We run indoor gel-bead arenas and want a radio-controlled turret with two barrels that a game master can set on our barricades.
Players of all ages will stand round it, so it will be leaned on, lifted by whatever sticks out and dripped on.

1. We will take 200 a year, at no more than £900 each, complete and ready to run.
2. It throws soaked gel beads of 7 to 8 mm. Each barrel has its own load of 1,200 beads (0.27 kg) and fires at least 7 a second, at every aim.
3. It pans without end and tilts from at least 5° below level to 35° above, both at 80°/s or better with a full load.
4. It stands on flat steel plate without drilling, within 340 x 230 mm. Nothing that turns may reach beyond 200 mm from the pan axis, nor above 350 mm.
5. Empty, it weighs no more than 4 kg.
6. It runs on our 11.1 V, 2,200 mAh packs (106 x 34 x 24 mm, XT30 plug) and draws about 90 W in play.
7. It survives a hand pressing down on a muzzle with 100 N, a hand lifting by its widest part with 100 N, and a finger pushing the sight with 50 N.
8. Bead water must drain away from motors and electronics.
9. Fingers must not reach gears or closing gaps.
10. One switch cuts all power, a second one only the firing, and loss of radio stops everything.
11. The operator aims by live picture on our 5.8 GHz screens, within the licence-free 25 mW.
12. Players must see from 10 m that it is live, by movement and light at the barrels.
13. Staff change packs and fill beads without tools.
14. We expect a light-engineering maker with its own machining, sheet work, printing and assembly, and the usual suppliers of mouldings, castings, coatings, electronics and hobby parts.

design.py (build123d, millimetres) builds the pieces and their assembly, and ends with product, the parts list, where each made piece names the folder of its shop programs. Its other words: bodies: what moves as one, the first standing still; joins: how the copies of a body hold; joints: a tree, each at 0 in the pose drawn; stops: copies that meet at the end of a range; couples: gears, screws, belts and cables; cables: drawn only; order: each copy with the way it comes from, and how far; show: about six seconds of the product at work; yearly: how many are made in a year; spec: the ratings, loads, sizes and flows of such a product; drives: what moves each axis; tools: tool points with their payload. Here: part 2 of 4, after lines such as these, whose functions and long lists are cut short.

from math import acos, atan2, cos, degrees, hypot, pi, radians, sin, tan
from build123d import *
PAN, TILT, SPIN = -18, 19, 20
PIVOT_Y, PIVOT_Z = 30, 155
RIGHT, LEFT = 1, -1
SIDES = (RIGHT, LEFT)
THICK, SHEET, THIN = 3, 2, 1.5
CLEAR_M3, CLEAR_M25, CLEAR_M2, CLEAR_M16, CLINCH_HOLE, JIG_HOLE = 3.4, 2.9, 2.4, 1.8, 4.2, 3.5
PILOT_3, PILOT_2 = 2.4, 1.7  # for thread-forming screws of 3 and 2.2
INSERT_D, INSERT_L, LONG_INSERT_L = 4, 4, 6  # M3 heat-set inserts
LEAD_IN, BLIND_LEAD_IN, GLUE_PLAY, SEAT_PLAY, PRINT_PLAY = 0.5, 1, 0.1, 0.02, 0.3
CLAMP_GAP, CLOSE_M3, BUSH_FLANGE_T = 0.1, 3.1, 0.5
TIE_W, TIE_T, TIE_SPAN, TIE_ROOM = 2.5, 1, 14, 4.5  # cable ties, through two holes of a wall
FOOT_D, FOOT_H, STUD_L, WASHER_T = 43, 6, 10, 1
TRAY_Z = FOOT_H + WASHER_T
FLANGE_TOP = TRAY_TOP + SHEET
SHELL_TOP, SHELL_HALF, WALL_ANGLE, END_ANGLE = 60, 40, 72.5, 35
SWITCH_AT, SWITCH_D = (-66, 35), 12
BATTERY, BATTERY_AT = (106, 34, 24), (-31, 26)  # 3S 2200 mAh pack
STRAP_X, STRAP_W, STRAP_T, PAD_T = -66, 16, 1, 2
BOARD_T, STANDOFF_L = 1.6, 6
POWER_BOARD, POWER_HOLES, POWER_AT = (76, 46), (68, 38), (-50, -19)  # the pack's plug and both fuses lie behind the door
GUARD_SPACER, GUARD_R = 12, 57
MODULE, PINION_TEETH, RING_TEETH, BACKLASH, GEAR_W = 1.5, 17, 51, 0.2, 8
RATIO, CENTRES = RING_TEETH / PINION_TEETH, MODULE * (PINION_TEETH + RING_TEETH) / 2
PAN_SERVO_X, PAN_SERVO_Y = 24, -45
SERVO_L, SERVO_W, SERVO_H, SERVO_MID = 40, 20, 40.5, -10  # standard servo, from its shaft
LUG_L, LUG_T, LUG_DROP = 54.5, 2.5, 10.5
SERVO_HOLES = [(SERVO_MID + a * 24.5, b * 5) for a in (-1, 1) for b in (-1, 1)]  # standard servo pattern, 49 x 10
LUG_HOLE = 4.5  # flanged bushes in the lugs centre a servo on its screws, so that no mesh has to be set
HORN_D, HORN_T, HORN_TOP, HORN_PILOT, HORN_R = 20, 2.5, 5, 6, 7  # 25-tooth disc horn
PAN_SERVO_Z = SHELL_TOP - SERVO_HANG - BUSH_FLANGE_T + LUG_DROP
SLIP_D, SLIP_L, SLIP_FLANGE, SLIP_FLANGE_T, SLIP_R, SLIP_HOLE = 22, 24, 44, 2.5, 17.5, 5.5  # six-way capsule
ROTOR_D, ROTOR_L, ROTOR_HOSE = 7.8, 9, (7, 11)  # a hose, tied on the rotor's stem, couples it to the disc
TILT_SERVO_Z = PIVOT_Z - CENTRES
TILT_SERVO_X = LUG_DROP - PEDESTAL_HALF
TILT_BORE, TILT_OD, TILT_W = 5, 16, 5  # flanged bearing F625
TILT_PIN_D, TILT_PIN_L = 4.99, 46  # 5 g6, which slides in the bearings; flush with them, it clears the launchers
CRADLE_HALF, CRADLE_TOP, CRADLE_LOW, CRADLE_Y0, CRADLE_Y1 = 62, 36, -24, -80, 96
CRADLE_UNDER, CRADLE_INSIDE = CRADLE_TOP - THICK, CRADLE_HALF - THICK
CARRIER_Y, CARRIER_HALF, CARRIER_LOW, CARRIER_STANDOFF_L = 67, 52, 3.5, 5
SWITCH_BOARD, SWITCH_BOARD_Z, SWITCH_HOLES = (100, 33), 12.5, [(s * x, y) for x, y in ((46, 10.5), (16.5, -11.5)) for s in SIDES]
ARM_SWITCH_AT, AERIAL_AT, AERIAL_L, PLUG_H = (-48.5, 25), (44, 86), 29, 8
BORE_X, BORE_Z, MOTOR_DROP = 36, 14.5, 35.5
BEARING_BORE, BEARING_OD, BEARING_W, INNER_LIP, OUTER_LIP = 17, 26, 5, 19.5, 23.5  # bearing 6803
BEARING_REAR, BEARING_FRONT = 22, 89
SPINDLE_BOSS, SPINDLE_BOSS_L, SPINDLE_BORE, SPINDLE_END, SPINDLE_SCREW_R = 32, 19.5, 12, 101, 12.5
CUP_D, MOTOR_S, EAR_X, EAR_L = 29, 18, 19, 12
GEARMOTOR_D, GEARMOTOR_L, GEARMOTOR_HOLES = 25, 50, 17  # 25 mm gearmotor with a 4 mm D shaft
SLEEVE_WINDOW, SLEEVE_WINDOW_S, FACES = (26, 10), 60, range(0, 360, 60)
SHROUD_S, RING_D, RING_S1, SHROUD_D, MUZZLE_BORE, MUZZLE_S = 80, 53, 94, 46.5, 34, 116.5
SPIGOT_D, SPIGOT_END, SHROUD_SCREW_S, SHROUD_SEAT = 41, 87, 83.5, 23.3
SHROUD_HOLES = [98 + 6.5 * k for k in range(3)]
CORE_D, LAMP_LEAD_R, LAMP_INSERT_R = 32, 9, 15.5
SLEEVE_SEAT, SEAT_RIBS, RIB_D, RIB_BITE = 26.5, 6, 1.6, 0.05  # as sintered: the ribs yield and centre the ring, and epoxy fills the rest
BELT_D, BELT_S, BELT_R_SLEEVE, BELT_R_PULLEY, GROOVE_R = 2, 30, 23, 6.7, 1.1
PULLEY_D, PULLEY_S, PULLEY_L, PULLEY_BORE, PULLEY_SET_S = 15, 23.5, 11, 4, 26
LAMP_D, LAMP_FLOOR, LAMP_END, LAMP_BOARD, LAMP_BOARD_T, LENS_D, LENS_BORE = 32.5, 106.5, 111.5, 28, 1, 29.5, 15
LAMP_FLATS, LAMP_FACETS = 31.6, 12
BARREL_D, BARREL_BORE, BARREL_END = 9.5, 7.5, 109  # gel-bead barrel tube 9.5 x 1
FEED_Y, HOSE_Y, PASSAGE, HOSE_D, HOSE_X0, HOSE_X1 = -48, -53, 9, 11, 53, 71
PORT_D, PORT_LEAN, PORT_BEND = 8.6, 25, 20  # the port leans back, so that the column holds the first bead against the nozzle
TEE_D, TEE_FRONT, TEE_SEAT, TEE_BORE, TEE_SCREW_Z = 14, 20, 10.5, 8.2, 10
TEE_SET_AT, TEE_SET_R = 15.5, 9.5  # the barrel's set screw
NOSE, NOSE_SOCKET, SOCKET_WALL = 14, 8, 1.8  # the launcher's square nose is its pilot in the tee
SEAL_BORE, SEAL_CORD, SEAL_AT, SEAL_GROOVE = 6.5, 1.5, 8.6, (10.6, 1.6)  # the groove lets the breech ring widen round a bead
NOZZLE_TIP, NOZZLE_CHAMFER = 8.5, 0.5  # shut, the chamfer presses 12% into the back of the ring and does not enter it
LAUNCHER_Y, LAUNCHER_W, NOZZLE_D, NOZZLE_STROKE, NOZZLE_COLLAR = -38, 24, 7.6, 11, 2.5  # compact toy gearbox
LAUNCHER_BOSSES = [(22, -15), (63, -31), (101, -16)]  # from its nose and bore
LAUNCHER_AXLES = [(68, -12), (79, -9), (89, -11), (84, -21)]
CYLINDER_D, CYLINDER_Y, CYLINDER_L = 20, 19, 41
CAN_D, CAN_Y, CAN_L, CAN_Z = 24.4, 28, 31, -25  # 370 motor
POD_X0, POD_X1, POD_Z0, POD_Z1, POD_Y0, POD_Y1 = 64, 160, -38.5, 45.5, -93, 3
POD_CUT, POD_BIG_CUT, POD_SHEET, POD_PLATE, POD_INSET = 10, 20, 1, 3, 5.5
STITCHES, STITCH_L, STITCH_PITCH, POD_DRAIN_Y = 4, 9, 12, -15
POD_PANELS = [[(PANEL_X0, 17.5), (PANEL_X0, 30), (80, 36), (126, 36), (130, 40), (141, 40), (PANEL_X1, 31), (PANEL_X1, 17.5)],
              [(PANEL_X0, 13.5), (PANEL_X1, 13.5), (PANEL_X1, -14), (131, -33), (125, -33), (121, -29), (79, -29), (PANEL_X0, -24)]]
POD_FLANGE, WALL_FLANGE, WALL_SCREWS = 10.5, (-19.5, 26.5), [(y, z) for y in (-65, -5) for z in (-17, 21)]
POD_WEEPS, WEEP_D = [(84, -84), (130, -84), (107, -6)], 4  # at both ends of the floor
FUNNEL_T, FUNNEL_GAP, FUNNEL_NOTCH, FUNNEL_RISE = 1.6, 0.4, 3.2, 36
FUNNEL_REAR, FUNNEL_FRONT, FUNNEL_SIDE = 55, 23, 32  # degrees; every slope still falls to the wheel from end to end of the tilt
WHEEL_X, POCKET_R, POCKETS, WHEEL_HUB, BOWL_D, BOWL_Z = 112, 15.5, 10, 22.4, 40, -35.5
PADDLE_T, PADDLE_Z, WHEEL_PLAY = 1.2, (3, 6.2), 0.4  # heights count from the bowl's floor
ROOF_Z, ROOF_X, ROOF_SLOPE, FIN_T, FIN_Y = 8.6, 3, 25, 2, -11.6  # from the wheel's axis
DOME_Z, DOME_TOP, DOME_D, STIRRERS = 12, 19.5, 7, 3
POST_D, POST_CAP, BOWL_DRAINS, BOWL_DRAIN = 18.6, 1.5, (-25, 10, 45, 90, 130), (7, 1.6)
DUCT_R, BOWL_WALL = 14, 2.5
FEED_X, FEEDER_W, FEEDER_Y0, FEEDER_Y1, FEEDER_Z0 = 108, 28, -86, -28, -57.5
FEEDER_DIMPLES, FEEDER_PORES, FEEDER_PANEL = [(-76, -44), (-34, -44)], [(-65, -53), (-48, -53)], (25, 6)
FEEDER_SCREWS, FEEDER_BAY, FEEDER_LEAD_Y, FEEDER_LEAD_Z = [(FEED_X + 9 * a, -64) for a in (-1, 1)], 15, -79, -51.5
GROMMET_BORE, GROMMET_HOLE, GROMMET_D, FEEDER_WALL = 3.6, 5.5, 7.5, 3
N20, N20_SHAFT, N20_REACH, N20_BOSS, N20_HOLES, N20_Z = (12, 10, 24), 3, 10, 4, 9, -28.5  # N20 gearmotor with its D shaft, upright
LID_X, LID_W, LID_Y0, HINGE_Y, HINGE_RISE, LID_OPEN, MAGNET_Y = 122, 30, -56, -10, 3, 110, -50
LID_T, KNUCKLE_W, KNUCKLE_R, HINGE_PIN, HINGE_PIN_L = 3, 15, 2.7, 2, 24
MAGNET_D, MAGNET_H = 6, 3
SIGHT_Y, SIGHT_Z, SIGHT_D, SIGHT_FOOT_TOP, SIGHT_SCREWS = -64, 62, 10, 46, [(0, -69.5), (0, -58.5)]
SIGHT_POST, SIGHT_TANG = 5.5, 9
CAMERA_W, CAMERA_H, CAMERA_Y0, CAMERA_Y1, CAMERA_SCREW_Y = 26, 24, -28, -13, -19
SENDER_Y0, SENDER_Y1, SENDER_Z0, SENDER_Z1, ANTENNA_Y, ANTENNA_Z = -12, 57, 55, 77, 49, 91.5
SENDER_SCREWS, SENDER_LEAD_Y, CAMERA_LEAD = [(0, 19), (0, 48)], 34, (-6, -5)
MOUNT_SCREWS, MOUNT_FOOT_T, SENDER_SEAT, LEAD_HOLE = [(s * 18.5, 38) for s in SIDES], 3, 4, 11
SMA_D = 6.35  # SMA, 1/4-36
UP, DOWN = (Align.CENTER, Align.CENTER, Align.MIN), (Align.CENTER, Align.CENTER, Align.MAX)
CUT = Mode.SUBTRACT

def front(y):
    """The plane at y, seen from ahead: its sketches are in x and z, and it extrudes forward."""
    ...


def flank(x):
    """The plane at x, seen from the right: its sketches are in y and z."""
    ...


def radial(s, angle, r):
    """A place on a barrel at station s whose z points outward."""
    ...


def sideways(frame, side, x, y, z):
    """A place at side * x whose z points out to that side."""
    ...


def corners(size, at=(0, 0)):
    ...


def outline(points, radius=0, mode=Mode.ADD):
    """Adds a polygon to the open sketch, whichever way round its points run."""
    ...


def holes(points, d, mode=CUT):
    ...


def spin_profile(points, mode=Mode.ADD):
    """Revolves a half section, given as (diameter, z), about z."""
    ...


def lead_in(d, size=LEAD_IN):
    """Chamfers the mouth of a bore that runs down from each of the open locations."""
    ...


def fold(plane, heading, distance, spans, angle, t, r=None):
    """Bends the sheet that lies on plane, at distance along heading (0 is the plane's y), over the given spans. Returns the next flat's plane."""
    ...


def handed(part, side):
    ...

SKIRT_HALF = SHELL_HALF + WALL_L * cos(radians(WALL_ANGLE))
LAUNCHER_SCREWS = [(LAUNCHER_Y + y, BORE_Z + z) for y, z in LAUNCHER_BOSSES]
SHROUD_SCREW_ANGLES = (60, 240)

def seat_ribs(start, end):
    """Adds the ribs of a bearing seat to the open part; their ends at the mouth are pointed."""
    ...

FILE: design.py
def make_shroud():
    """Stepped muzzle with six rows of holes; it seats the front bearing."""
    seat, floor, hollow = SLEEVE_SEAT, BEARING_FRONT + BEARING_W, SHROUD_D - 4
    with BuildPart() as shroud:
        spin_profile([(SPIGOT_D + 2 * LEAD_IN, SHROUD_S), (RING_D - 3, SHROUD_S), (RING_D, SHROUD_S + 1.5), (RING_D, RING_S1 - 2), (RING_D - 3, RING_S1),
                      (SHROUD_D, RING_S1), (SHROUD_D, MUZZLE_S - 1), (SHROUD_D - 2, MUZZLE_S), (MUZZLE_BORE + 1, MUZZLE_S), (MUZZLE_BORE, MUZZLE_S - 0.5),
                      (MUZZLE_BORE, LAMP_END - 1), (MUZZLE_BORE + 3.5, LAMP_END - 1), (MUZZLE_BORE + 3.5, MUZZLE_S - 2), (hollow, MUZZLE_S - 2),
                      (hollow, BEARING_FRONT), (seat + 4, BEARING_FRONT), (seat + 4, floor),
                      (seat + 2 * LEAD_IN, floor), (seat, floor - LEAD_IN), (seat, BEARING_FRONT), (OUTER_LIP, BEARING_FRONT), (OUTER_LIP, SPIGOT_END),
                      (SPIGOT_D, SPIGOT_END), (SPIGOT_D, SHROUD_S + LEAD_IN)])
        seat_ribs(BEARING_FRONT, floor)
        with Locations(*[radial(s, a, SHROUD_D / 2) for s in SHROUD_HOLES for a in FACES]):
            Hole(CLEAR_M3 / 2, 3)  # the lamp's set screw goes in through one of the rearmost
        with Locations(*[radial(SHROUD_SCREW_S, a, RING_D / 2) for a in SHROUD_SCREW_ANGLES]):
            CounterBoreHole(CLEAR_M2 / 2, 2.2, RING_D / 2 - SHROUD_SEAT, 7)
    return shroud.part


def make_barrel_core():
    """Black drum behind the sleeve's windows, between the two inner rings."""
    s0, s1, bore = BEARING_REAR + BEARING_W, BEARING_FRONT, BEARING_BORE + 0.3
    with BuildPart() as core:
        spin_profile([(bore, s0), (INNER_LIP + 0.3, s0), (INNER_LIP + 2, s0 + 3.5), (CORE_D, s0 + 3.5), (CORE_D, s1 - 3), (INNER_LIP + 2, s1 - 3),
                      (INNER_LIP + 0.3, s1), (bore, s1), (bore, s1 - 5), (CORE_D - 3, s1 - 5), (CORE_D - 3, s0 + 5.5), (bore, s0 + 5.5)])
    return core.part


def make_lamp_housing():
    """Pushed up to the front bearing and set-screwed, it keeps the sleeve on the spindle, steadies the inner barrel and holds the lamp ring and lens."""
    s0, socket, tube = BEARING_FRONT + BEARING_W, BEARING_BORE + 0.2, LENS_BORE - 0.4
    with BuildPart() as lamp:
        spin_profile([(socket, s0), (INNER_LIP + 0.3, s0), (INNER_LIP + 1.5, s0 + 0.6), (LAMP_D, s0 + 0.6), (LAMP_D, LAMP_END), (LENS_D + 0.3, LAMP_END),
                      (LENS_D + 0.3, LAMP_END - SHEET), (LAMP_BOARD + 0.4, LAMP_END - SHEET), (LAMP_BOARD + 0.4, LAMP_FLOOR), (tube, LAMP_FLOOR),
                      (tube, LAMP_END), (tube - 1.8, LAMP_END), (BARREL_D + 0.2, BARREL_END), (BARREL_D + 0.2, SPINDLE_END + 0.5),
                      (socket, SPINDLE_END + 0.5)])
        with BuildSketch(Plane.XY.offset(LAMP_FLOOR)):
            Circle(LAMP_D)
            RegularPolygon(LAMP_FLATS / 2, LAMP_FACETS, major_radius=False, mode=CUT)
        extrude(amount=LAMP_END - LAMP_FLOOR, mode=CUT)
        with Locations(radial(SHROUD_HOLES[0], SPIN, LAMP_INSERT_R)):
            Cylinder(INSERT_D / 2, 1, align=UP, mode=CUT)
            CounterBoreHole(1.6, INSERT_D / 2, INSERT_L, LAMP_INSERT_R)
        with Locations((0, 1.5 - LAMP_LEAD_R, LAMP_FLOOR)):
            Box(6, 7, LAMP_FLOOR - SPINDLE_END + 1, align=DOWN, mode=CUT)  # way for the lead
    return lamp.part


def make_lamp_board():
    with BuildPart() as board:
        with BuildSketch():
            Circle(LAMP_BOARD / 2)
            Circle(LENS_BORE / 2, mode=CUT)
        extrude(amount=LAMP_BOARD_T)
    return board.part


def make_lens():
    with BuildPart() as lens:
        with BuildSketch():
            Circle(LENS_D / 2)
            Circle(LENS_BORE / 2, mode=CUT)
        extrude(amount=SHEET)
    return lens.part


BARREL_START = CRADLE_Y0 - FEED_Y + TEE_SEAT


def make_inner_barrel():
    with BuildPart() as barrel:
        spin_profile([(BARREL_BORE, BARREL_START + LEAD_IN), (BARREL_BORE + 2 * LEAD_IN, BARREL_START), (BARREL_D, BARREL_START), (BARREL_D, BARREL_END),
                      (BARREL_BORE, BARREL_END)])
    return barrel.part


PULLEY_GROOVE, PULLEY_SET = BELT_S - PULLEY_S, PULLEY_SET_S - PULLEY_S
PULLEY_GROOVE_R = BELT_R_PULLEY - BELT_D / 2 + GROOVE_R


def make_pulley():
    with BuildPart() as pulley:
        Cylinder(PULLEY_D / 2, PULLEY_L, align=UP)
        chamfer(pulley.edges().filter_by(GeomType.CIRCLE), LEAD_IN)
        with BuildSketch(Plane.XZ):
            with Locations((PULLEY_GROOVE_R + 1, PULLEY_GROOVE)):
                SlotCenterToCenter(2, 2 * GROOVE_R)
        revolve(axis=Axis.Z, mode=CUT)
        Hole(PULLEY_BORE / 2 + 0.01)
        with Locations(radial(PULLEY_SET, 0, 0)):
            Cylinder(1.5, PULLEY_D, align=UP, mode=CUT)
    return pulley.part


def make_feed_tee():
    """Joins hose, launcher and inner barrel. It holds one bead at a time, which the nozzle pushes through the breech ring; the nozzle then lands on
    the ring's back. Turned over, it serves the other side"""
    reach, ahead, back, socket = CRADLE_INSIDE - BORE_X, HOSE_Y - FEED_Y, LAUNCHER_Y - FEED_Y, NOSE + PRINT_PLAY
    with BuildLine() as port:
        FilletPolyline((reach, ahead), (-ahead / tan(radians(PORT_LEAN)), ahead), (0, 0), radius=PORT_BEND)
    mouth = Plane((reach, ahead, 0), (0, 1, 0), (1, 0, 0))
    with BuildPart() as tee:
        with Locations(front(back)):
            Cylinder(TEE_D / 2, TEE_FRONT + back, align=UP)
        with Locations((0, back + NOSE_SOCKET)):
            Box(socket + 2 * SOCKET_WALL, NOSE_SOCKET + 2, socket + 2 * SOCKET_WALL, align=(Align.CENTER, Align.MAX, Align.CENTER))
        with BuildSketch(mouth):
            Circle(PORT_D / 2 + 2)
        sweep(path=port.wire())
        with BuildSketch(mouth):
            SlotOverall(2 * TEE_SCREW_Z + 8, TEE_D + 1, rotation=90)
            holes([(0, -TEE_SCREW_Z), (0, TEE_SCREW_Z)], PILOT_3)
        extrude(amount=-8)
        with Locations((0, -TEE_SET_AT)):
            Cylinder(INSERT_D, 2 * TEE_SET_R)
        with Locations(*[Rot(0, a, 0) * Pos(0, -TEE_SET_AT, TEE_SET_R) for a in (0, 180)]):
            CounterBoreHole(1.6, INSERT_D / 2, INSERT_L, TEE_SET_R)
        with Locations(front(-TEE_FRONT)):
            CounterBoreHole(TEE_BORE / 2, (BARREL_D + PRINT_PLAY) / 2, TEE_FRONT - TEE_SEAT)
            lead_in(BARREL_D + PRINT_PLAY, BLIND_LEAD_IN)
        with Locations(front(-SEAL_AT - SEAL_CORD / 2)):
            Cylinder(SEAL_GROOVE[0] / 2, SEAL_GROOVE[1], align=DOWN, mode=CUT)
        with BuildSketch(front(back + NOSE_SOCKET)):
            Rectangle(socket, socket)
        extrude(amount=NOSE_SOCKET, mode=CUT)
        with BuildSketch(front(back + NOSE_SOCKET)):
            Rectangle(socket + 2 * BLIND_LEAD_IN, socket + 2 * BLIND_LEAD_IN)
        extrude(amount=2 * BLIND_LEAD_IN, taper=45, mode=CUT)
        with BuildSketch(mouth):
            Circle(PORT_D / 2)
        sweep(path=port.wire(), mode=CUT)
        with Locations(mouth):
            Hole((HOSE_D + PRINT_PLAY) / 2, CRADLE_INSIDE - HOSE_X0)
            lead_in(HOSE_D + PRINT_PLAY, BLIND_LEAD_IN)
        with Locations(mouth.offset(HOSE_X0 - CRADLE_INSIDE)):
            lead_in(PORT_D)
    return tee.part


# ================================================================ pods

def pod_outline(inset=0):
    x0, x1, z0, z1 = POD_X0 + inset, POD_X1 - inset, POD_Z0 + inset, POD_Z1 - inset
    a, b = (cut - inset * (1 - tan(pi / 8)) for cut in (POD_CUT, POD_BIG_CUT))
    return [(x0 + a, z1), (x1 - a, z1), (x1, z1 - a), (x1, z0 + b), (x1 - b, z0), (x0 + a, z0), (x0, z0 + a), (x0, z1 - a)]


def thirds(a, b):
    return [(a[0] + (b[0] - a[0]) * k / 3, a[1] + (b[1] - a[1]) * k / 3) for k in (1, 2)]


POD_CORNERS = pod_outline(POD_INSET)
SHELL_FRONT_NUTS = POD_CORNERS + [p for k in (0, 2, 4) for p in thirds(*POD_CORNERS[k:k + 2])]
WALL_FRONT_NUTS = [(POD_X0 + POD_INSET, z) for _, z in thirds(*POD_CORNERS[2:4])]
WALL_REAR_NUTS = [(POD_X0 + POD_INSET, z) for z in (WALL_FLANGE[0] + 5, WALL_FLANGE[1] - 5)]
SHELL_REAR_NUTS = [POD_CORNERS[k] for k in (0, 2, 3, 5)]
POD_FRONT_SCREWS, POD_REAR_SCREWS = SHELL_FRONT_NUTS + WALL_FRONT_NUTS, SHELL_REAR_NUTS + WALL_REAR_NUTS
WHEEL_Y, TRACK_Z = HOSE_Y + POCKET_R, BOWL_Z + ROOF_Z / 2
WHEEL = Pos(WHEEL_X, WHEEL_Y, BOWL_Z)
HINGE_Z = POD_Z1 + HINGE_RISE
HATCH_Y = (MAGNET_Y - 5 + HINGE_Y + 3) / 2
HATCH = (LID_W - 4, 2 * (HINGE_Y + 3 - HATCH_Y))


def make_pod_shell(side):
    """Seven sides of a pod from one sheet, with a flange at each end of the top, the outer side and the bottom. The outer front bend is stitched."""
    t, points = POD_SHEET, [Vector(x, 0, z) for x, z in pod_outline()]
    setback, y0, y1 = 2 * t * tan(pi / 8), POD_Y0 + 2 * t, POD_Y1 - 2 * t
    with BuildPart() as shell:
        for k in range(7):
            a, b = points[k - 1], points[k]
            along, end = (b - a).normalized(), (b - a).length - setback
            facet = Plane(a, (0, 1, 0), (along.Z, 0, -along.X))
            near, far = (y0, y1) if k % 2 else (POD_Y0, POD_Y1)
            with BuildSketch(facet):
                outline([(near, setback), (far, setback), (far, end), (near, end)])
            extrude(amount=t)
            if k < 6:
                fold(facet, 0, end, [(y0, y1)], 45, t)
            if k % 2 == 0:
                continue
            root = [(setback, 2 * t), (setback, 2.3), (-0.4, 2.3)]  # the wings leave 4.2 round every nut
            short = root + [(-3.8, 5.7), (1, POD_FLANGE)]
            long = root + [(-9.3, 11.2), (-9.3, 17.5), (-2, 17.5), (5, POD_FLANGE)]  # reaches the inner corner's screw
            wings = (long if k == 1 else short) + [(end + setback - u, v) for u, v in (long if k == 5 else short)[::-1]]
            marks = [(end + setback + STITCH_PITCH * (2 * j + 1 - STITCHES) + way * STITCH_L) / 2 for j in range(STITCHES) for way in (-1, 1)] if k == 3 else []
            marks = [setback, *marks, end]
            fold(facet, 90, -y0, list(zip(marks[::2], marks[1::2])), 90, t)
            fold(facet, -90, y1, [(-end, -setback)], 90, t)
            for y, nuts in ((POD_Y0 + t, SHELL_FRONT_NUTS), (POD_Y1, SHELL_REAR_NUTS)):
                with BuildSketch(front(y)):
                    outline([tuple(a + along * u + facet.z_dir * v)[::2] for u, v in wings])
                    holes(nuts, CLINCH_HOLE)
                extrude(amount=t)
        with BuildSketch(Plane.XY.offset(POD_Z1)):
            with Locations((LID_X, HATCH_Y)):
                RectangleRounded(HATCH[0] + 0.4, HATCH[1] + 0.4, 1)
        extrude(amount=-t, mode=CUT)
        with BuildSketch(Plane.XY.offset(POD_Z0)):
            holes([(WHEEL_X, WHEEL_Y)], BOWL_D, Mode.ADD)
            holes(POD_WEEPS, WEEP_D, Mode.ADD)
            holes(FEEDER_SCREWS, CLEAR_M2, Mode.ADD)
        extrude(amount=t, mode=CUT)
        with Locations(Pos(POD_X1 - POD_BIG_CUT / 2, POD_DRAIN_Y, POD_Z0 + POD_BIG_CUT / 2) * Rot(0, 135, 0)):
            Box(9, 16, 3 * t, mode=CUT)  # drain
    return handed(shell.part, side)


def make_pod_wall(side):
    """Inner side of a pod, screwed flat to the cradle; the pod goes on with its back open and hangs on the two flanges by four screws"""
    plate, y0, y1, z1, (low, high) = flank(CRADLE_HALF), POD_Y0 + 2 * THIN, POD_Y1 - 2 * THIN, CRADLE_TOP, WALL_FLANGE
    with BuildPart() as wall:
        with BuildSketch(plate):
            outline([(y0, POD_Z0 + POD_CUT), (y1, POD_Z0 + POD_CUT), (y1, z1), (y0, z1)])
            with Locations((HOSE_Y, BORE_Z)):
                SlotCenterToCenter(2 * TEE_SCREW_Z - 4, HOSE_D + 1, rotation=90, mode=CUT)
            holes(LAUNCHER_SCREWS[:1], 7)
            holes(WALL_SCREWS, CLEAR_M3)
        extrude(amount=THIN)
        fold(plate, 90, -y0, [(low, high)], 90, THIN)
        fold(plate, -90, y1, [(-high, -low)], 90, THIN)
        for y, nuts in ((POD_Y0 + THIN, WALL_FRONT_NUTS), (POD_Y1, WALL_REAR_NUTS)):
            with BuildSketch(front(y)):
                outline([(CRADLE_HALF + 2 * THIN, low), (POD_X0 + POD_FLANGE, low), (POD_X0 + POD_FLANGE, high), (CRADLE_HALF + 2 * THIN, high)])
                holes(nuts, CLINCH_HOLE)
            extrude(amount=THIN)
    return handed(wall.part, side)


def funnel(grow):
    """The room of the funnel, from the bowl's rim upward, widened by a wall's thickness. A ramp runs down its inner front quarter and ends as the roof."""
    rear, ahead, aside = (FUNNEL_RISE / tan(radians(a)) for a in (FUNNEL_REAR, FUNNEL_FRONT, FUNNEL_SIDE))
    rim, run = Plane.XY.offset(BOWL_Z + ROOF_Z - grow), WHEEL_X + ROOF_X - POD_X0
    with BuildPart() as room:
        for rise, size, shift in ((0, (1, 1), 0), (FUNNEL_RISE, (2 * aside, rear + ahead), (rear - ahead) / 2)):
            with BuildSketch(rim.offset(rise)):
                with Locations((WHEEL_X, WHEEL_Y + shift)):
                    RectangleRounded(BOWL_D + size[0] + 2 * grow, BOWL_D + size[1] + 2 * grow, BOWL_D / 2 + grow)
        loft()
        with BuildSketch(front(WHEEL_Y + FIN_Y + FIN_T - grow)):
            with Locations((WHEEL_X + ROOF_X - 3 * grow, BOWL_Z + ROOF_Z)):
                outline([(0, -grow), (0, 1), (-run, 1 + run * tan(radians(ROOF_SLOPE))), (-run, -grow)])
        extrude(amount=WHEEL_Y - POD_Y0, mode=CUT)
    return room.part


def make_hopper_floor(side):
    """Funnel down to the feed wheel's bowl, which is open over three quarters of its round. A roof skims off all but the beads in the pockets, and a duct
    leads from under it up to the hose"""
    length, mid, floor = POD_Y1 - POD_Y0 - 2 * FUNNEL_GAP, (POD_Y0 + POD_Y1) / 2, POD_Z0 + POD_SHEET
    riser_x, socket, rim = HOSE_X1 + DUCT_R, HOSE_D + PRINT_PLAY, BOWL_Z + ROOF_Z
    inlet, outlet = (Plane((x, HOSE_Y, z), (0, 1, 0), (-1, 0, 0)) for x, z in ((WHEEL_X, TRACK_Z), (POD_X0, BORE_Z)))
    with BuildLine(front(HOSE_Y)) as duct:
        FilletPolyline((WHEEL_X, TRACK_Z), (riser_x, TRACK_Z), (riser_x, BORE_Z), (POD_X0, BORE_Z), radius=DUCT_R)
    with BuildPart() as hopper:
        add(funnel(FUNNEL_T))
        with BuildSketch(front(mid)):
            outline(pod_outline(POD_SHEET + 0.4))
        extrude(amount=length / 2, both=True, mode=Mode.INTERSECT)
        with Locations(*[(x, y) for x in (POD_X0, POD_X1) for y in (POD_Y0, POD_Y1)]):  # round the flanges and their nuts
            Box(2 * POD_FLANGE + 1, 2 * FUNNEL_NOTCH, POD_Z1 - POD_Z0, mode=CUT)
        with Locations((WHEEL_X, WHEEL_Y, floor)):
            Cylinder(BOWL_D / 2 + BOWL_WALL, FUNNEL_RISE / 2 + rim - floor, align=UP)
        with Locations(*[(x, y, floor) for x, y in FEEDER_SCREWS]):
            Cylinder(3, 19, align=UP)
            Cylinder(PILOT_2 / 2, 8, align=UP, mode=CUT)
        add(funnel(0), mode=CUT)
        with BuildSketch(inlet):
            Circle(PASSAGE / 2 + FUNNEL_T)
        sweep(path=duct.wire())
        with Locations((WHEEL_X, WHEEL_Y, rim)):
            Cylinder(BOWL_D / 2, rim - POD_Z0, align=DOWN, mode=CUT)
        with Locations(WHEEL * Pos(0, FIN_Y + FIN_T, ROOF_Z)):  # the upper fin
            Box(BOWL_D / 2 - 1, FIN_T, ROOF_Z - PADDLE_Z[1] - WHEEL_PLAY, align=Align.MAX)
        with Locations(WHEEL):
            Cylinder(WHEEL_HUB / 2 + WHEEL_PLAY, 2 * DOME_TOP, align=UP, mode=CUT)
        with Locations(outlet):
            Cylinder(socket / 2 + 2, HOSE_X1 - POD_X0 + 2, align=DOWN)
            Hole(socket / 2, HOSE_X1 - POD_X0)
            lead_in(socket, BLIND_LEAD_IN)
        with BuildSketch(inlet):
            Circle(PASSAGE / 2)
        sweep(path=duct.wire(), mode=CUT)
    return handed(hopper.part, side)


def make_hatch_frame():
    """Glued under a pod's top: filling opening, magnet seat and hinge lugs"""
    with BuildPart() as frame:
        for grow, top, depth in ((0, 0, POD_SHEET), (5, -POD_SHEET, 1.5)):
            with BuildSketch(Plane.XY.offset(top)):
                with Locations((0, HATCH_Y)):
                    RectangleRounded(HATCH[0] + grow, HATCH[1] + grow, 1)
            extrude(amount=-depth)
        with Locations((0, MAGNET_Y)):
            Cylinder(MAGNET_D / 2 + 1.8, MAGNET_H + 1.5, align=DOWN)
            Hole((MAGNET_D + PRINT_PLAY) / 2, MAGNET_H)
        with BuildSketch():
            with Locations((0, (MAGNET_Y + HINGE_Y) / 2 + 0.5)):
                RectangleRounded(HATCH[0] - 3, HINGE_Y - MAGNET_Y - 10, 4)
        extrude(amount=-MAGNET_H, mode=CUT)
        for s in SIDES:
            with BuildSketch(flank(s * (KNUCKLE_W / 2 + 0.4))):
                with Locations((HINGE_Y, HINGE_RISE)):
                    Circle(KNUCKLE_R)
                    Rectangle(2 * KNUCKLE_R, HINGE_RISE, align=(Align.CENTER, Align.MAX))
                    Circle((HINGE_PIN + PRINT_PLAY) / 2, mode=CUT)
            extrude(amount=4.5 * s)
    return frame.part


def make_pod_front(side):
    """Front plate with two sunk panels."""
    with BuildPart() as plate:
        with BuildSketch(front(POD_Y0)):
            outline(pod_outline(), 1.5)
            holes(POD_FRONT_SCREWS, CLEAR_M25)
        extrude(amount=POD_PLATE)
        with BuildSketch(front(POD_Y0 - POD_PLATE)):
            for panel in POD_PANELS:
                outline(panel, 1)
        extrude(amount=-0.6, mode=CUT)
    return handed(plate.part, side)


def make_pod_rear():
    """Flat, so one piece serves both pods"""
    with BuildPart() as plate:
        with BuildSketch():
            outline(pod_outline(), 1.5)
            holes(POD_REAR_SCREWS, CLEAR_M25)
        extrude(amount=SHEET)
    return plate.part


def make_lid():
    """Filling lid about its hinge: grip with a magnet in front, and a heel that lands on the pod when it is open."""
    c, s = cos(radians(LID_OPEN)), sin(radians(LID_OPEN))
    heel = [(y * c - z * s, y * s + z * c) for y, z in ((0, -KNUCKLE_R + 0.3), (4, -HINGE_RISE), (6.5, -HINGE_RISE), (6.5, -0.5), (0, 2.4))]
    y0, magnet_y = LID_Y0 - HINGE_Y, MAGNET_Y - HINGE_Y
    with BuildPart() as lid:
        with BuildSketch(Plane.XY.offset(-HINGE_RISE)):
            outline([(-LID_W / 2, y0), (LID_W / 2, y0), (LID_W / 2, -4.5), (-LID_W / 2, -4.5)], 2)
        extrude(amount=LID_T)
        with BuildSketch(flank(0)):
            Circle(KNUCKLE_R)
            outline([(-14, -HINGE_RISE), (-3, -HINGE_RISE), (-1, -1.8), (-1, 2.4), (-14, LID_T - HINGE_RISE)])
            outline(heel)
            Circle(HINGE_PIN / 2 + 0.2, mode=CUT)
        extrude(amount=KNUCKLE_W / 2, both=True)
        with BuildSketch(front(magnet_y)):
            outline([(-11, -HINGE_RISE), (11, -HINGE_RISE), (11, 2), (9, 4.5), (-9, 4.5), (-11, 2)])
        extrude(amount=5, both=True)
        with Locations((0, magnet_y, -HINGE_RISE)):
            Cylinder((MAGNET_D + PRINT_PLAY) / 2, MAGNET_H, align=UP, mode=CUT)
    return lid.part


FEEDER_SEAT, FEEDER_BAY_Y, POST_TOP_Z = POD_Z0 - 2, FEEDER_Y0 + FEEDER_WALL, N20_Z + POST_CAP
N20_SCREWS = [(0, a * N20_HOLES / 2) for a in (-1, 1)]


def make_feeder(side):
    """White housing under a pod, with a front window and a side hole for the lead. It carries the bowl's drained floor, the fin that strips the beads
    into the duct, and a post in which the motor stands above the water and open to the air below."""
    x0, dish = FEED_X - FEEDER_W / 2, BOWL_D - 2 * WHEEL_PLAY
    with BuildPart() as feeder:
        with BuildSketch(flank(x0)):
            outline([(FEEDER_Y0, POD_Z0), (FEEDER_Y0, FEEDER_Z0 + 1.5), (FEEDER_Y0 + 1.5, FEEDER_Z0), (FEEDER_Y1 - 12, FEEDER_Z0), (FEEDER_Y1, FEEDER_Z0 + 6),
                     (FEEDER_Y1, POD_Z0)])
        extrude(amount=FEEDER_W)
        with BuildSketch(front(FEEDER_Y1)):
            with Locations((FEED_X, FEEDER_Z0 + 15)):
                Rectangle(FEEDER_W, 30)
            fillet(vertices().group_by(Axis.Y)[0].sort_by(Axis.X)[-1], 4)
        extrude(amount=FEEDER_Y1 - FEEDER_Y0, mode=Mode.INTERSECT)
        with BuildSketch(Plane(WHEEL)):
            Circle(dish / 2)
            with Locations(*[Rot(0, 0, a) * Pos(POCKET_R - 0.5, 0) for a in BOWL_DRAINS]):
                SlotOverall(*BOWL_DRAIN, mode=CUT)
        extrude(amount=POD_Z0 - BOWL_Z)
        with BuildSketch(Plane(WHEEL)):
            outline([(6, -6), (-2, FIN_Y), (-BOWL_D / 2, FIN_Y), (-BOWL_D / 2, FIN_Y + FIN_T), (-POST_D / 2, 0)])
            Circle(dish / 2, mode=Mode.INTERSECT)
        extrude(amount=PADDLE_Z[0] - WHEEL_PLAY)
        with Locations(WHEEL):
            Cylinder(POST_D / 2, POST_TOP_Z - BOWL_Z, align=UP)
        with Locations((WHEEL_X, WHEEL_Y, N20_Z)):
            Box(N20[1] + PRINT_PLAY, N20[0] + PRINT_PLAY, N20_Z - FEEDER_Z0, align=DOWN, mode=CUT)
            Hole(N20_BOSS / 2 + PRINT_PLAY / 2, POST_CAP)
            with Locations(*N20_SCREWS):
                Hole(CLEAR_M16 / 2, POST_CAP)
        with Locations((FEED_X, FEEDER_BAY_Y, FEEDER_LEAD_Z)):  # the lead's bay, its weep hole and the tunnel from the motor
            Box(FEEDER_W - 2 * FEEDER_WALL, FEEDER_BAY, GROMMET_D + 1, align=(Align.CENTER, Align.MIN, Align.CENTER), mode=CUT)
            with Locations((0, FEEDER_BAY / 2)):
                Cylinder(1.5, FEEDER_LEAD_Z - FEEDER_Z0, align=DOWN, mode=CUT)
            with Locations((WHEEL_X - FEED_X - 1.5, 0, -1.5)):
                Box(5, WHEEL_Y - FEEDER_BAY_Y, 5, align=(Align.CENTER, Align.MIN, Align.CENTER), mode=CUT)
        with BuildSketch(front(FEEDER_Y0)):
            with Locations((FEED_X + 1.5, FEEDER_Z0 + 6)):
                RectangleRounded(19, 6.5, 2)
        extrude(amount=-FEEDER_WALL, mode=CUT)
        with BuildSketch(flank(x0)):
            holes([(FEEDER_LEAD_Y, FEEDER_LEAD_Z)], GROMMET_HOLE, Mode.ADD)
        extrude(amount=FEEDER_WALL, mode=CUT)
        with Locations((FEED_X, FEEDER_Y0, FEEDER_DIMPLES[0][1])):
            Box(FEEDER_PANEL[0], 1, FEEDER_PANEL[1], mode=CUT)
        with Locations(*[sideways(Pos(FEED_X, 0), s, FEEDER_W / 2, y, z) for s in SIDES for y, z in FEEDER_DIMPLES]):
            Hole(1.5, 3)
        with Locations(*[sideways(Pos(FEED_X, 0), RIGHT, FEEDER_W / 2, y, z) for y, z in FEEDER_PORES]):
            Hole(1, 1.5)
        with Locations(*[Pos(x, y, FEEDER_Z0) * Rot(180, 0, 0) for x, y in FEEDER_SCREWS]):
            CounterBoreHole(CLEAR_M2 / 2, 2.4, FEEDER_SEAT - FEEDER_Z0)
    return handed(feeder.part, side)


def make_feed_wheel():
    """Ten thin paddles, with a bead of 7 to 8 between each two, on a bell that sheds water clear of the motor's shaft; ribs on its dome stir the beads.
    It works either way round"""
    hollow, ceiling, bore = POST_D + 2 * WHEEL_PLAY, POST_TOP_Z - BOWL_Z + 2.2, N20_SHAFT + PRINT_PLAY
    with BuildPart() as wheel:
        with BuildSketch(Plane.XY.offset(PADDLE_Z[0])):
            with PolarLocations(BOWL_D / 2 - WHEEL_PLAY - WHEEL_HUB / 4, POCKETS):
                SlotOverall(WHEEL_HUB / 2, PADDLE_T)
        extrude(amount=PADDLE_Z[1] - PADDLE_Z[0])
        spin_profile([(0, PADDLE_Z[0]), (WHEEL_HUB, PADDLE_Z[0]), (WHEEL_HUB, DOME_Z), (DOME_D, DOME_TOP), (0, DOME_TOP)])
        for k in range(STIRRERS):
            with BuildSketch(Plane.XZ.rotated((0, 0, 360 * k / STIRRERS))):
                outline([(0, DOME_Z), (WHEEL_HUB / 2 - 0.5, DOME_Z), (WHEEL_HUB / 2 - 0.5, DOME_Z + 3), (DOME_D / 2 + 2, DOME_TOP), (0, DOME_TOP)])
            extrude(amount=1, both=True)
        spin_profile([(0, 0), (hollow, 0), (hollow, ceiling), (0, ceiling)], CUT)
        with BuildSketch(Plane.XY.offset(ceiling)):
            Circle(bore / 2)
            with Locations((bore / 2 + 0.5, 0)):
                Rectangle(2, 4, mode=CUT)
        extrude(amount=N20_Z + N20_REACH - BOWL_Z - ceiling, mode=CUT)  # the shaft's end sets the wheel's height
    return wheel.part


# ================================================================ sight and camera

def make_sight_foot():
    with BuildPart() as foot:
        with BuildSketch(flank(0)):
            outline([(SIGHT_Y - 14, CRADLE_TOP), (SIGHT_Y + 14, CRADLE_TOP), (SIGHT_Y + 12, SIGHT_FOOT_TOP), (SIGHT_Y - 8, SIGHT_FOOT_TOP),
                     (SIGHT_Y - 14, SIGHT_FOOT_TOP - 2.5)])
        extrude(amount=4.5, both=True)
        with Locations((0, SIGHT_Y, SIGHT_FOOT_TOP)):
            Box(SIGHT_POST + PRINT_PLAY, SHEET + PRINT_PLAY, SIGHT_TANG, align=DOWN, mode=CUT)
        with Locations(*[(x, y, CRADLE_TOP) for x, y in SIGHT_SCREWS]):
            Cylinder(PILOT_3 / 2, 8, align=UP, mode=CUT)
    return foot.part


def make_sight():
    """Ring and post, about the ring's middle; hard aluminium, so that so thin a post bears a finger."""
    root, half = SIGHT_FOOT_TOP - SIGHT_Z, SIGHT_POST / 2
    with BuildPart() as sight:
        with BuildSketch():
            outline([(-1.6, 0), (-half, root), (-half, root - SIGHT_TANG), (half, root - SIGHT_TANG), (half, root), (1.6, 0)])
            Circle(SIGHT_D / 2)
            Circle(SIGHT_D / 2 - 1.6, mode=CUT)
        extrude(amount=SHEET)
    return sight.part


CHEEK_T = 2


def make_camera_mount():
    """Column and shelf under the video sender, a cheek on each side of the camera, two feet, and a collar that lines the lead's hole."""
    half = CAMERA_W / 2
    with BuildPart() as mount:
        with BuildSketch(flank(0)):
            outline([(14, CRADLE_TOP), (SENDER_Y1 - 4, CRADLE_TOP), (SENDER_Y1 - 2, SENDER_Z0), (SENDER_Y0, SENDER_Z0), (SENDER_Y0, SENDER_Z0 - 3),
                     (6, SENDER_Z0 - 5)])
        extrude(amount=half, both=True)
        for s in SIDES:
            with BuildSketch(flank(s * half)):
                outline([(CAMERA_SCREW_Y - 5, SIGHT_Z - 4), (CAMERA_SCREW_Y - 5, SIGHT_Z + 5), (SENDER_Y0 + 4, SIGHT_Z + 5), (6, SENDER_Z0), (6, SENDER_Z0 - 4),
                         (SENDER_Y0 - 2, SENDER_Z0 - 4)], 1.5)
                holes([(CAMERA_SCREW_Y, SIGHT_Z)], CLEAR_M2)
            extrude(amount=s * CHEEK_T)
        with BuildSketch(Plane.XY.offset(CRADLE_TOP)):
            SlotCenterPoint((0, MOUNT_SCREWS[0][1]), MOUNT_SCREWS[0], 10)
            holes(MOUNT_SCREWS, CLEAR_M3)
        extrude(amount=MOUNT_FOOT_T)
        with Locations(*[Pos(x, y, CRADLE_TOP) * Rot(180, 0, 0) for x, y in SENDER_SCREWS]):
            CounterBoreHole(CLEAR_M3 / 2, 3.2, SENDER_Z0 - SENDER_SEAT - CRADLE_TOP)
        with Locations(CAMERA_LEAD):
            Hole(3)
        with Locations((0, SENDER_LEAD_Y, CRADLE_TOP)):
            Cylinder(LEAD_HOLE / 2 - PRINT_PLAY, THICK + 0.5, align=DOWN)
            Hole(LEAD_HOLE / 2 - 1.5)
        with Locations((0, SENDER_LEAD_Y, CRADLE_TOP + MOUNT_FOOT_T)):
            Box(18, 14, SENDER_Z0, align=UP, mode=CUT)
    return mount.part


# ================================================================ boards, bare

def plain_board(size, screws):
    with BuildPart() as board:
        with BuildSketch():
            RectangleRounded(*size, 2)
            holes(screws, 3.2)
        extrude(amount=BOARD_T)
    return board.part


def make_power_board():
    return plain_board(POWER_BOARD, corners(POWER_HOLES))


def make_switch_board():
    return plain_board(SWITCH_BOARD, SWITCH_HOLES)


# ================================================================ bought parts

def key_socket(top, flats, depth):
    with BuildSketch(Plane.XY.offset(top)) as socket:
        RegularPolygon(flats / 2, 6, major_radius=False)
    extrude(socket.sketch, -depth, mode=CUT)

def make_button_screw(d, length):
    head, height, flats = {2.5: (4.7, 1.4, 1.5), 3: (5.7, 1.65, 2)}[d]
    with BuildPart() as screw:
        with BuildSketch(Plane.XZ):
            with BuildLine():
                Polyline((0.4 * d, height), (0, height), (0, -length), (0.38 * d, -length), (d / 2, 0.12 * d - length), (d / 2, 0), (head / 2, 0),
                         (head / 2, 0.2))
                RadiusArc((head / 2, 0.2), (0.4 * d, height), -d)
            make_face()
        revolve(axis=Axis.Z)
        key_socket(height, flats, 1)
    return screw.part


def make_cap_screw(d, length):
    head, flats = {1.6: (3, 1.5), 2: (3.8, 1.5), 3: (5.5, 2.5)}[d]
    with BuildPart() as screw:
        spin_profile([(0, -length), (0.77 * d, -length), (d, 0.12 * d - length), (d, 0), (head, 0), (head, 0.9 * d), (head - 0.2 * d, d), (0, d)])
        key_socket(d, flats, 0.55 * d)
    return screw.part


def make_flanged_screw(length):
    with BuildPart() as screw:
        with Locations((0, 0, 0.6)):
            add(make_button_screw(3, length + 0.6))
        Cylinder(3.45, 0.6, align=UP)
    return screw.part


def make_thumb_screw(length):
    with BuildPart() as screw:
        Cylinder(6, 2.5, align=UP)
        with PolarLocations(6.2, 24):
            Cylinder(0.5, 2.5, align=UP, mode=CUT)
        spin_profile([(0, -length), (2.3, -length), (3, 0.35 - length), (3, 0), (0, 0)])
    return screw.part


def make_tapping_screw(length):
    with BuildPart() as screw:
        spin_profile([(0, -length), (0.4, -length), (2.2, 1.75 - length), (2.2, 0), (4.2, 0), (4.2, 1.05), (2.8, 1.8), (0, 1.8)])
        with Locations((0, 0, 1.8), Pos(0, 0, 1.8) * Rot(0, 0, 90)):
            Box(2.2, 0.5, 1, align=DOWN, mode=CUT)
    return screw.part


def make_set_screw(length):
    with BuildPart() as screw:
        spin_profile([(0, -length), (2.3, -length), (3, 0.35 - length), (3, 0), (0, 0)])
        key_socket(0, 1.5, 1.5)
    return screw.part


def make_ring(bore, d, height):
    """Washers, spacers, standoffs, pins, magnets, hose and plain bearing rings."""
    with BuildPart() as ring:
        spin_profile([(bore, 0), (d, 0), (d, height), (bore, height)])
    return ring.part


def make_bush(d):
    """Flanged bush for a lug; the flange stands on z = 0."""
    with BuildPart() as bush:
        spin_profile([(CLOSE_M3, -LUG_T), (d, -LUG_T), (d, 0), (d + 2.5, 0), (d + 2.5, BUSH_FLANGE_T), (CLOSE_M3, BUSH_FLANGE_T)])
    return bush.part


def make_tilt_pin():
    with BuildPart() as pin:
        spin_profile([(0, -TILT_PIN_L), (TILT_PIN_D - 2 * LEAD_IN, -TILT_PIN_L), (TILT_PIN_D, LEAD_IN - TILT_PIN_L), (TILT_PIN_D, -LEAD_IN),
                      (TILT_PIN_D - 2 * LEAD_IN, 0), (0, 0)])
    return pin.part


def make_clinch_nut(d):
    with BuildPart() as nut:
        spin_profile([(d, -0.9), (CLINCH_HOLE, -0.9), (CLINCH_HOLE, 0), (6.3, 0), (6.3, 1.5), (d, 1.5)])
    return nut.part


def make_insert(d, length):
    with BuildPart() as insert:
        spin_profile([(d, -length), (d + 1, -length), (d + 1, 0), (d, 0)])
    return insert.part


def make_lock_nut():
    with BuildPart() as nut:
        with BuildSketch():
            RegularPolygon(2.75, 6, major_radius=False)
        extrude(amount=2.4)
        spin_profile([(0, 2.4), (5.2, 2.4), (4.4, 4), (0, 4)])
        Hole(1.5)
    return nut.part


def make_dome_nut():
    with BuildPart() as nut:
        with BuildSketch():
            RegularPolygon(4, 6, major_radius=False)
        extrude(amount=4)
        Cylinder(3.8, 6.2, align=UP)
        with Locations((0, 0, 6.2)):
            Sphere(3.8, arc_size1=0, align=UP)
        Cylinder(2.5, 7.5, align=UP, mode=CUT)
    return nut.part


def make_guard_spacer():
    with BuildPart() as spacer:
        with BuildSketch():
            RegularPolygon(2.75, 6, major_radius=False)
        extrude(amount=GUARD_SPACER)
        Cylinder(1.5, 6, align=DOWN)
        with Locations((0, 0, GUARD_SPACER)):
            Hole(1.5, 7)
    return spacer.part


def make_foot():
    with BuildPart() as foot:
        Cylinder(FOOT_D / 2, FOOT_H, align=UP)
        fillet(foot.edges().filter_by(GeomType.CIRCLE), 1)
        spin_profile([(FOOT_D - 6, FOOT_H), (FOOT_D - 5, FOOT_H - 0.4), (FOOT_D - 4, FOOT_H)], CUT)  # inside the coat's rim
        Cylinder(2.5, FOOT_H + STUD_L, align=UP)
    return foot.part


def make_flanged_outer_ring():
    with BuildPart() as ring:
        spin_profile([(8.1, 0), (TILT_OD + 2, 0), (TILT_OD + 2, 1), (TILT_OD, 1), (TILT_OD, TILT_W), (8.1, TILT_W)])
    return ring.part


def make_servo(height):
    with BuildPart() as servo:
        with BuildSketch():
            with Locations((SERVO_MID, 0)):
                RectangleRounded(SERVO_L, SERVO_W, 1.5)
        extrude(amount=-height)
        with BuildSketch(Plane.XY.offset(-LUG_DROP)):
            with Locations((SERVO_MID, 0)):
                RectangleRounded(LUG_L, SERVO_W - 1, 1.5)
            holes(SERVO_HOLES, LUG_HOLE)
        extrude(amount=-LUG_T)
        for z in (5 - height, 4 - LUG_DROP):  # seams of the three-part case
            with BuildSketch(Plane.XY.offset(z)):
                with Locations((SERVO_MID, 0)):
                    Rectangle(SERVO_L + 1, SERVO_W + 1)
                    RectangleRounded(SERVO_L - 0.6, SERVO_W - 0.6, 1.2, mode=CUT)
            extrude(amount=0.4, mode=CUT)
        Hole(3, 6)
    return servo.part


def make_servo_horn():
    """Spline, horn and the M3 centre screw, whose head is the pilot, as one"""
    with BuildPart() as horn:
        spin_profile([(0, -6), (5.9, -6), (5.9, 0.3), (9, 0.3), (9, HORN_TOP - HORN_T), (HORN_D, HORN_TOP - HORN_T), (HORN_D, HORN_TOP), (HORN_PILOT, HORN_TOP),
                      (HORN_PILOT, HORN_TOP + 1.5), (HORN_PILOT - 1, HORN_TOP + 2), (0, HORN_TOP + 2)])
        with PolarLocations(HORN_R, 4):
            Hole(1)
    return horn.part


def make_slip_ring():
    with BuildPart() as stator:
        spin_profile([(0, -SLIP_L), (SLIP_D, -SLIP_L), (SLIP_D, -SLIP_FLANGE_T), (SLIP_FLANGE, -SLIP_FLANGE_T), (SLIP_FLANGE, 0), (7.9, 0), (7.9, -18),
                      (0, -18)])
        with PolarLocations(SLIP_R, 3):
            Hole(SLIP_HOLE / 2)
    return stator.part


def make_block(size, radius):
    """Battery, regulator and receiver."""
    with BuildPart() as block:
        Box(*size, align=UP)
        fillet(block.edges().filter_by(Axis.Z), radius)
    return block.part


def make_strap():
    height = THIN + PAD_T + BATTERY[2]
    with BuildPart() as strap:
        with BuildSketch(flank(0)):
            with Locations((0, height / 2 - THIN)):
                RectangleRounded(BATTERY[1] + 2 * STRAP_T, height + 2 * STRAP_T, STRAP_T)
                Rectangle(BATTERY[1], height, mode=CUT)
        extrude(amount=STRAP_W / 2, both=True)
    return strap.part


def make_wall_tie(span, wall):
    """A cable tie through two holes of a wall whose inner face is z = 0; the leads lie above it."""
    with BuildPart() as tie:
        with BuildSketch(front(0)):
            with Locations((0, (TIE_ROOM - wall) / 2)):
                RectangleRounded(span + 2 * TIE_T, TIE_ROOM + wall + 2 * TIE_T, TIE_T)
                Rectangle(span, TIE_ROOM + wall, mode=CUT)
        extrude(amount=TIE_W / 2, both=True)
        with Locations((span / 2 + 2, 0, TIE_ROOM - 1)):
            Box(4, 4.5, 3.5)
    return tie.part


def make_rotor_tie():
    with BuildPart() as tie:
        add(make_ring(ROTOR_HOSE[1] - 0.4, ROTOR_HOSE[1] + 2 * TIE_T - 0.4, TIE_W))
        with Locations((ROTOR_HOSE[1] / 2 + 1.6, 0, TIE_W / 2)):
            Box(3, 4, 4.5)
    return tie.part


def make_grommet():
    with BuildPart() as grommet:
        spin_profile([(GROMMET_BORE, -1), (GROMMET_D, -1), (GROMMET_D, 0), (GROMMET_HOLE, 0), (GROMMET_HOLE, FEEDER_WALL), (GROMMET_D, FEEDER_WALL),
                      (GROMMET_D, FEEDER_WALL + 1), (GROMMET_BORE, FEEDER_WALL + 1)])
    return grommet.part


def make_breech_ring():
    with BuildPart() as ring:
        Torus((SEAL_BORE + SEAL_CORD) / 2, SEAL_CORD / 2)
    return ring.part


def make_main_switch():
    with BuildPart() as switch:
        spin_profile([(0, -18), (SWITCH_D, -18), (SWITCH_D, 0), (15, 0), (15, 0.8), (12, 1.8), (7.2, 1.8), (7.2, -2), (0, -2)])
        with Locations((-3, 0, -18), (3, 0, -18)):
            Box(0.8, 4.8, 5, align=DOWN)
    return switch.part


def make_toggle_switch():
    with BuildPart() as switch:
        spin_profile([(0, -THIN), (6, -THIN), (6, 5), (2.7, 5), (3.2, 13.5), (2, 14.7), (0, 14.7)])
        with Locations((0, 0, -THIN)):
            Box(13, 8, 10, align=DOWN)
        with Locations((-4.5, 0, -THIN - 10), (4.5, 0, -THIN - 10)):
            Box(1, 0.8, 5, align=DOWN)
    return switch.part


def make_panel_nut(d, flats, height):
    with BuildPart() as nut:
        with BuildSketch():
            RegularPolygon(flats / 2, 6, major_radius=False)
            Circle(d / 2, mode=CUT)
        extrude(amount=height)
    return nut.part


def make_gearmotor():
    with BuildPart() as motor:
        spin_profile([(0, -GEARMOTOR_L), (CAN_D, -GEARMOTOR_L), (CAN_D, -19), (GEARMOTOR_D, -19), (GEARMOTOR_D, 0), (7, 0), (7, 2.5), (4.1, 2.5), (4.1, -8),
                      (0, -8)])
        with Locations((-GEARMOTOR_HOLES / 2, 0), (GEARMOTOR_HOLES / 2, 0)):
            Hole(1.5, 5)
    return motor.part


def make_d_shaft(d, inside, length, flat_from):
    with BuildPart() as shaft:
        spin_profile([(0, -inside), (d, -inside), (d, length - 0.3), (d - 0.6, length), (0, length)])
        with Locations((d / 2 + 0.5, 0, flat_from)):
            Box(2, d, length, align=UP, mode=CUT)
    return shaft.part


def make_feed_motor():
    with BuildPart() as motor:
        Box(N20[0], N20[1], 9, align=DOWN)
        with BuildSketch():
            Circle(N20[0] / 2)
            Rectangle(N20[0], N20[1], mode=Mode.INTERSECT)
        extrude(amount=-N20[2])
        Cylinder(N20_BOSS / 2, 0.7, align=UP)
        with Locations((0, 0, 0.7)):
            Hole(1.55, 6.7)
        with Locations(*[point[::-1] for point in N20_SCREWS]):
            Hole(0.8, 2)
    return motor.part


def make_belt():
    """Round belt as it lies on the sleeve and on the pulley below it, stretched by 7%."""
    lean = (BELT_R_SLEEVE - BELT_R_PULLEY) / MOTOR_DROP
    x, y = (1 - lean ** 2) ** 0.5, -lean
    big, small = [[(s * r * x, at + r * y) for s in (1, -1)] for r, at in ((BELT_R_SLEEVE, 0), (BELT_R_PULLEY, -MOTOR_DROP))]
    with BuildPart() as belt:
        with BuildLine() as way:
            ThreePointArc(big[0], (0, BELT_R_SLEEVE), big[1])
            Line(big[1], small[1])
            ThreePointArc(small[1], (0, -MOTOR_DROP - BELT_R_PULLEY), small[0])
            Line(small[0], big[0])
        with BuildSketch(Plane(way.wire() @ 0, z_dir=way.wire() % 0)):
            Circle(BELT_D / 2)
        sweep(path=way.wire())
    return belt.part


def make_launcher_shell():
    """The toy gearbox's two shells as one, from its nose: windows for cylinder and motor, gear case, bosses and four axle bushes."""
    with BuildPart() as shell:
        with BuildSketch(flank(0)):
            outline([(17, 12), (103, 12), (103, -20), (94, -28), (66, -28), (66, -35), (59, -35), (59, -12), (CAN_Y, -12), (CAN_Y, -32), (17, -32)], 1)
            holes([(84, -22)], 24, Mode.ADD)
            holes(LAUNCHER_BOSSES + [(79, 13)], 8, Mode.ADD)
            holes(LAUNCHER_BOSSES, 3)
            holes([(79, 13)], 2.5)
            with Locations((CYLINDER_Y + CYLINDER_L / 2, 2)):
                Rectangle(CYLINDER_L, CYLINDER_D + 4, mode=CUT)
        extrude(amount=LAUNCHER_W / 2, both=True)
        with Locations((0, 9, 0)):
            Box(14, 18, 14)
        with Locations(Pos(0, CYLINDER_Y) * Rot(-90, 0, 0)):
            CounterBoreHole(NOZZLE_D / 2 + 0.1, 5.1, NOZZLE_STROKE + NOZZLE_COLLAR)
        for s in SIDES:
            with BuildSketch(flank(s * LAUNCHER_W / 2)):
                with Locations(*LAUNCHER_AXLES):
                    Circle(3.5)
                    Circle(1.5, mode=CUT)
            extrude(amount=-s * 0.6, mode=CUT)
    return shell.part


def make_launcher_cylinder():
    with BuildPart() as cylinder:
        spin_profile([(5, 0), (CYLINDER_D, 0), (CYLINDER_D, CYLINDER_L), (CYLINDER_D - 1, CYLINDER_L), (CYLINDER_D - 1, 3), (5, 3)])
    return cylinder.part


def make_launcher_motor():
    with BuildPart() as motor:
        Cylinder(CAN_D / 2, CAN_L, align=UP)
        chamfer(motor.edges().filter_by(GeomType.CIRCLE), 0.6)
        with Locations(*[radial(18, a, CAN_D / 2 - 0.8) for a in (-18, 18, 162, 198)]):
            Box(10, 3, 2, align=UP, mode=CUT)
    return motor.part


def make_nozzle():
    tip, back = FEED_Y - NOZZLE_TIP - LAUNCHER_Y, CYLINDER_Y - NOZZLE_STROKE
    with BuildPart() as nozzle:
        spin_profile([(5, tip), (NOZZLE_D - 2 * NOZZLE_CHAMFER, tip), (NOZZLE_D, tip + NOZZLE_CHAMFER), (NOZZLE_D, back - NOZZLE_COLLAR),
                      (10, back - NOZZLE_COLLAR), (10, back), (5, back)])
    return nozzle.part


def make_camera():
    with BuildPart() as camera:
        with BuildSketch(front(CAMERA_Y1)):
            Rectangle(CAMERA_W, CAMERA_H)
            chamfer(vertices(), 4)
        extrude(amount=CAMERA_Y1 - CAMERA_Y0)
        chamfer(camera.faces().sort_by(Axis.Y)[0].edges(), 2)
        with Locations(front(CAMERA_Y0)):
            Cylinder(7.5, 10, align=UP)  # M12 lens
        with Locations(front(CAMERA_Y0 - 10)):
            Hole(6.3, 1.5)
            with Locations((0, 0, -1.5)):
                Cone(4, 2.5, 1, align=UP)  # front glass
        with BuildSketch(front(CAMERA_Y0 - 2)):
            with PolarLocations(7.5, 18):
                Rectangle(1, 0.8)
        extrude(amount=3, mode=CUT)  # focusing grip
        for s in SIDES:
            with Locations(Pos(s * CAMERA_W / 2, CAMERA_SCREW_Y) * Rot(0, 90 * s, 0)):
                Hole(1, 5)
    return camera.part


def make_video_sender():
    with BuildPart() as sender:
        with BuildSketch(flank(0)):
            outline([(SENDER_Y0, SENDER_Z0), (SENDER_Y1, SENDER_Z0), (SENDER_Y1, SENDER_Z1 - 1), (28, SENDER_Z1), (SENDER_Y0, SENDER_Z1 - 4)], 1)
        extrude(amount=CAMERA_W / 2, both=True)
        for s in SIDES:
            with BuildSketch(flank(s * CAMERA_W / 2)):
                with Locations((31, SENDER_Z1 - 8)), GridLocations(0, 5, 1, 2):
                    SlotOverall(44, 2)
            extrude(amount=-s, mode=CUT)
            with Locations((s * CAMERA_W / 2, SENDER_Y1, SENDER_Z1 - 3.5)):  # seam of the lid
                Box(0.8, SENDER_Y1 - 20, 0.5, align=(Align.CENTER, Align.MAX, Align.CENTER), mode=CUT)
        with Locations(*[(x, y, SENDER_Z0) for x, y in SENDER_SCREWS]):
            Cylinder(1.5, 6, align=UP, mode=CUT)
        with Locations((0, ANTENNA_Y, SENDER_Z1 - 2)):
            Cylinder(4.5, 2, align=UP)
            Cylinder(SMA_D / 2, 6.5, align=UP)
    return sender.part


def make_antenna_plug():
    with BuildPart() as plug:  # SMA
        with BuildSketch():
            RegularPolygon(4, 6, major_radius=False)
        extrude(amount=7)
        Cylinder(2.5, ANTENNA_Z - SENDER_Z1 - 3.5, align=UP)
        Cylinder(SMA_D / 2, 5.5, align=UP, mode=CUT)
    return plug.part


def make_antenna():
    with BuildPart() as antenna:
        with Locations(front(4.5)):
            Cylinder(3.8, 42, align=UP)
        fillet(antenna.edges().filter_by(GeomType.CIRCLE), 2.5)
        with Locations((0, 0, -3.5)):
            Cylinder(2.6, 2, align=DOWN, mode=CUT)
    return antenna.part


def make_aerial_socket():
    """RP-SMA bulkhead socket; its flange lies under z = 0."""
    with BuildPart() as socket:
        with BuildSketch():
            RegularPolygon(4, 6, major_radius=False)
        extrude(amount=-2)
        spin_profile([(0, -7), (3, -7), (3, -2), (SMA_D, -2), (SMA_D, 11), (0, 11)])
    return socket.part


def make_aerial():
    with BuildPart() as aerial:
        Cylinder(4.2, AERIAL_L, align=UP)
        fillet(aerial.edges().sort_by(Axis.Z)[-1], 3)
        Cylinder(SMA_D / 2, 5, align=UP, mode=CUT)  # RP-SMA
    return aerial.part


# ================================================================ places

BASE, FLIP = Location(), Rot(180, 0, 0)
TURRET = Rot(0, 0, PAN)
HEAD = TURRET * Pos(0, PIVOT_Y, PIVOT_Z) * Rot(-TILT, 0, 0)
BARREL = {s: HEAD * Pos(s * BORE_X, CRADLE_Y0, BORE_Z) * Rot(90, 0, 0) for s in SIDES}
SLEEVE = {s: BARREL[s] * Rot(0, 0, SPIN) for s in SIDES}
GEARMOTOR = {s: BARREL[s] * Pos(0, -MOTOR_DROP, MOTOR_S) for s in SIDES}
PULLEY = {s: BARREL[s] * Pos(0, -MOTOR_DROP, PULLEY_S) for s in SIDES}
LAUNCHER = {s: HEAD * Pos(s * BORE_X, LAUNCHER_Y, BORE_Z) for s in SIDES}
BACKWARD = Rot(-90, 0, 0)
FEED_WHEEL = {s: HEAD * Pos(s * WHEEL_X, WHEEL_Y, BOWL_Z) * Rot(0, 0, 90) for s in SIDES}
FEED_MOTOR = {s: FEED_WHEEL[s] * Pos(0, 0, N20_Z - BOWL_Z) for s in SIDES}
LID = {s: HEAD * Pos(s * LID_X, HINGE_Y, HINGE_Z) for s in SIDES}
PAN_SERVO = Pos(PAN_SERVO_X, PAN_SERVO_Y, PAN_SERVO_Z)
TILT_SERVO = TURRET * flank(TILT_SERVO_X).location * Pos(PIVOT_Y, TILT_SERVO_Z)
MAIN_SWITCH = Pos(SWITCH_AT[0], -SKIRT_HALF, FLANGE_TOP) * Rot(WALL_ANGLE, 0, 0) * Pos(0, SWITCH_AT[1])
ARM_SWITCH = HEAD * Pos(ARM_SWITCH_AT[0], CRADLE_Y1, ARM_SWITCH_AT[1]) * BACKWARD
AERIAL = HEAD * Pos(*AERIAL_AT, CRADLE_UNDER)
POWER_PCB = Pos(*POWER_AT, TRAY_Z + STANDOFF_L)
SWITCH_PCB = HEAD * Pos(0, CARRIER_Y - THIN + CARRIER_STANDOFF_L, SWITCH_BOARD_Z) * Rot(0, 0, 180) * Rot(90, 0, 0)


def meshing(line, wheel):
    """The pinion's turn that puts it in mesh: line runs from the wheel's centre to the pinion's, and a tooth of the wheel stands at wheel."""
    return Rot(0, 0, line + 180 + 180 / PINION_TEETH - (wheel - line) * RATIO)
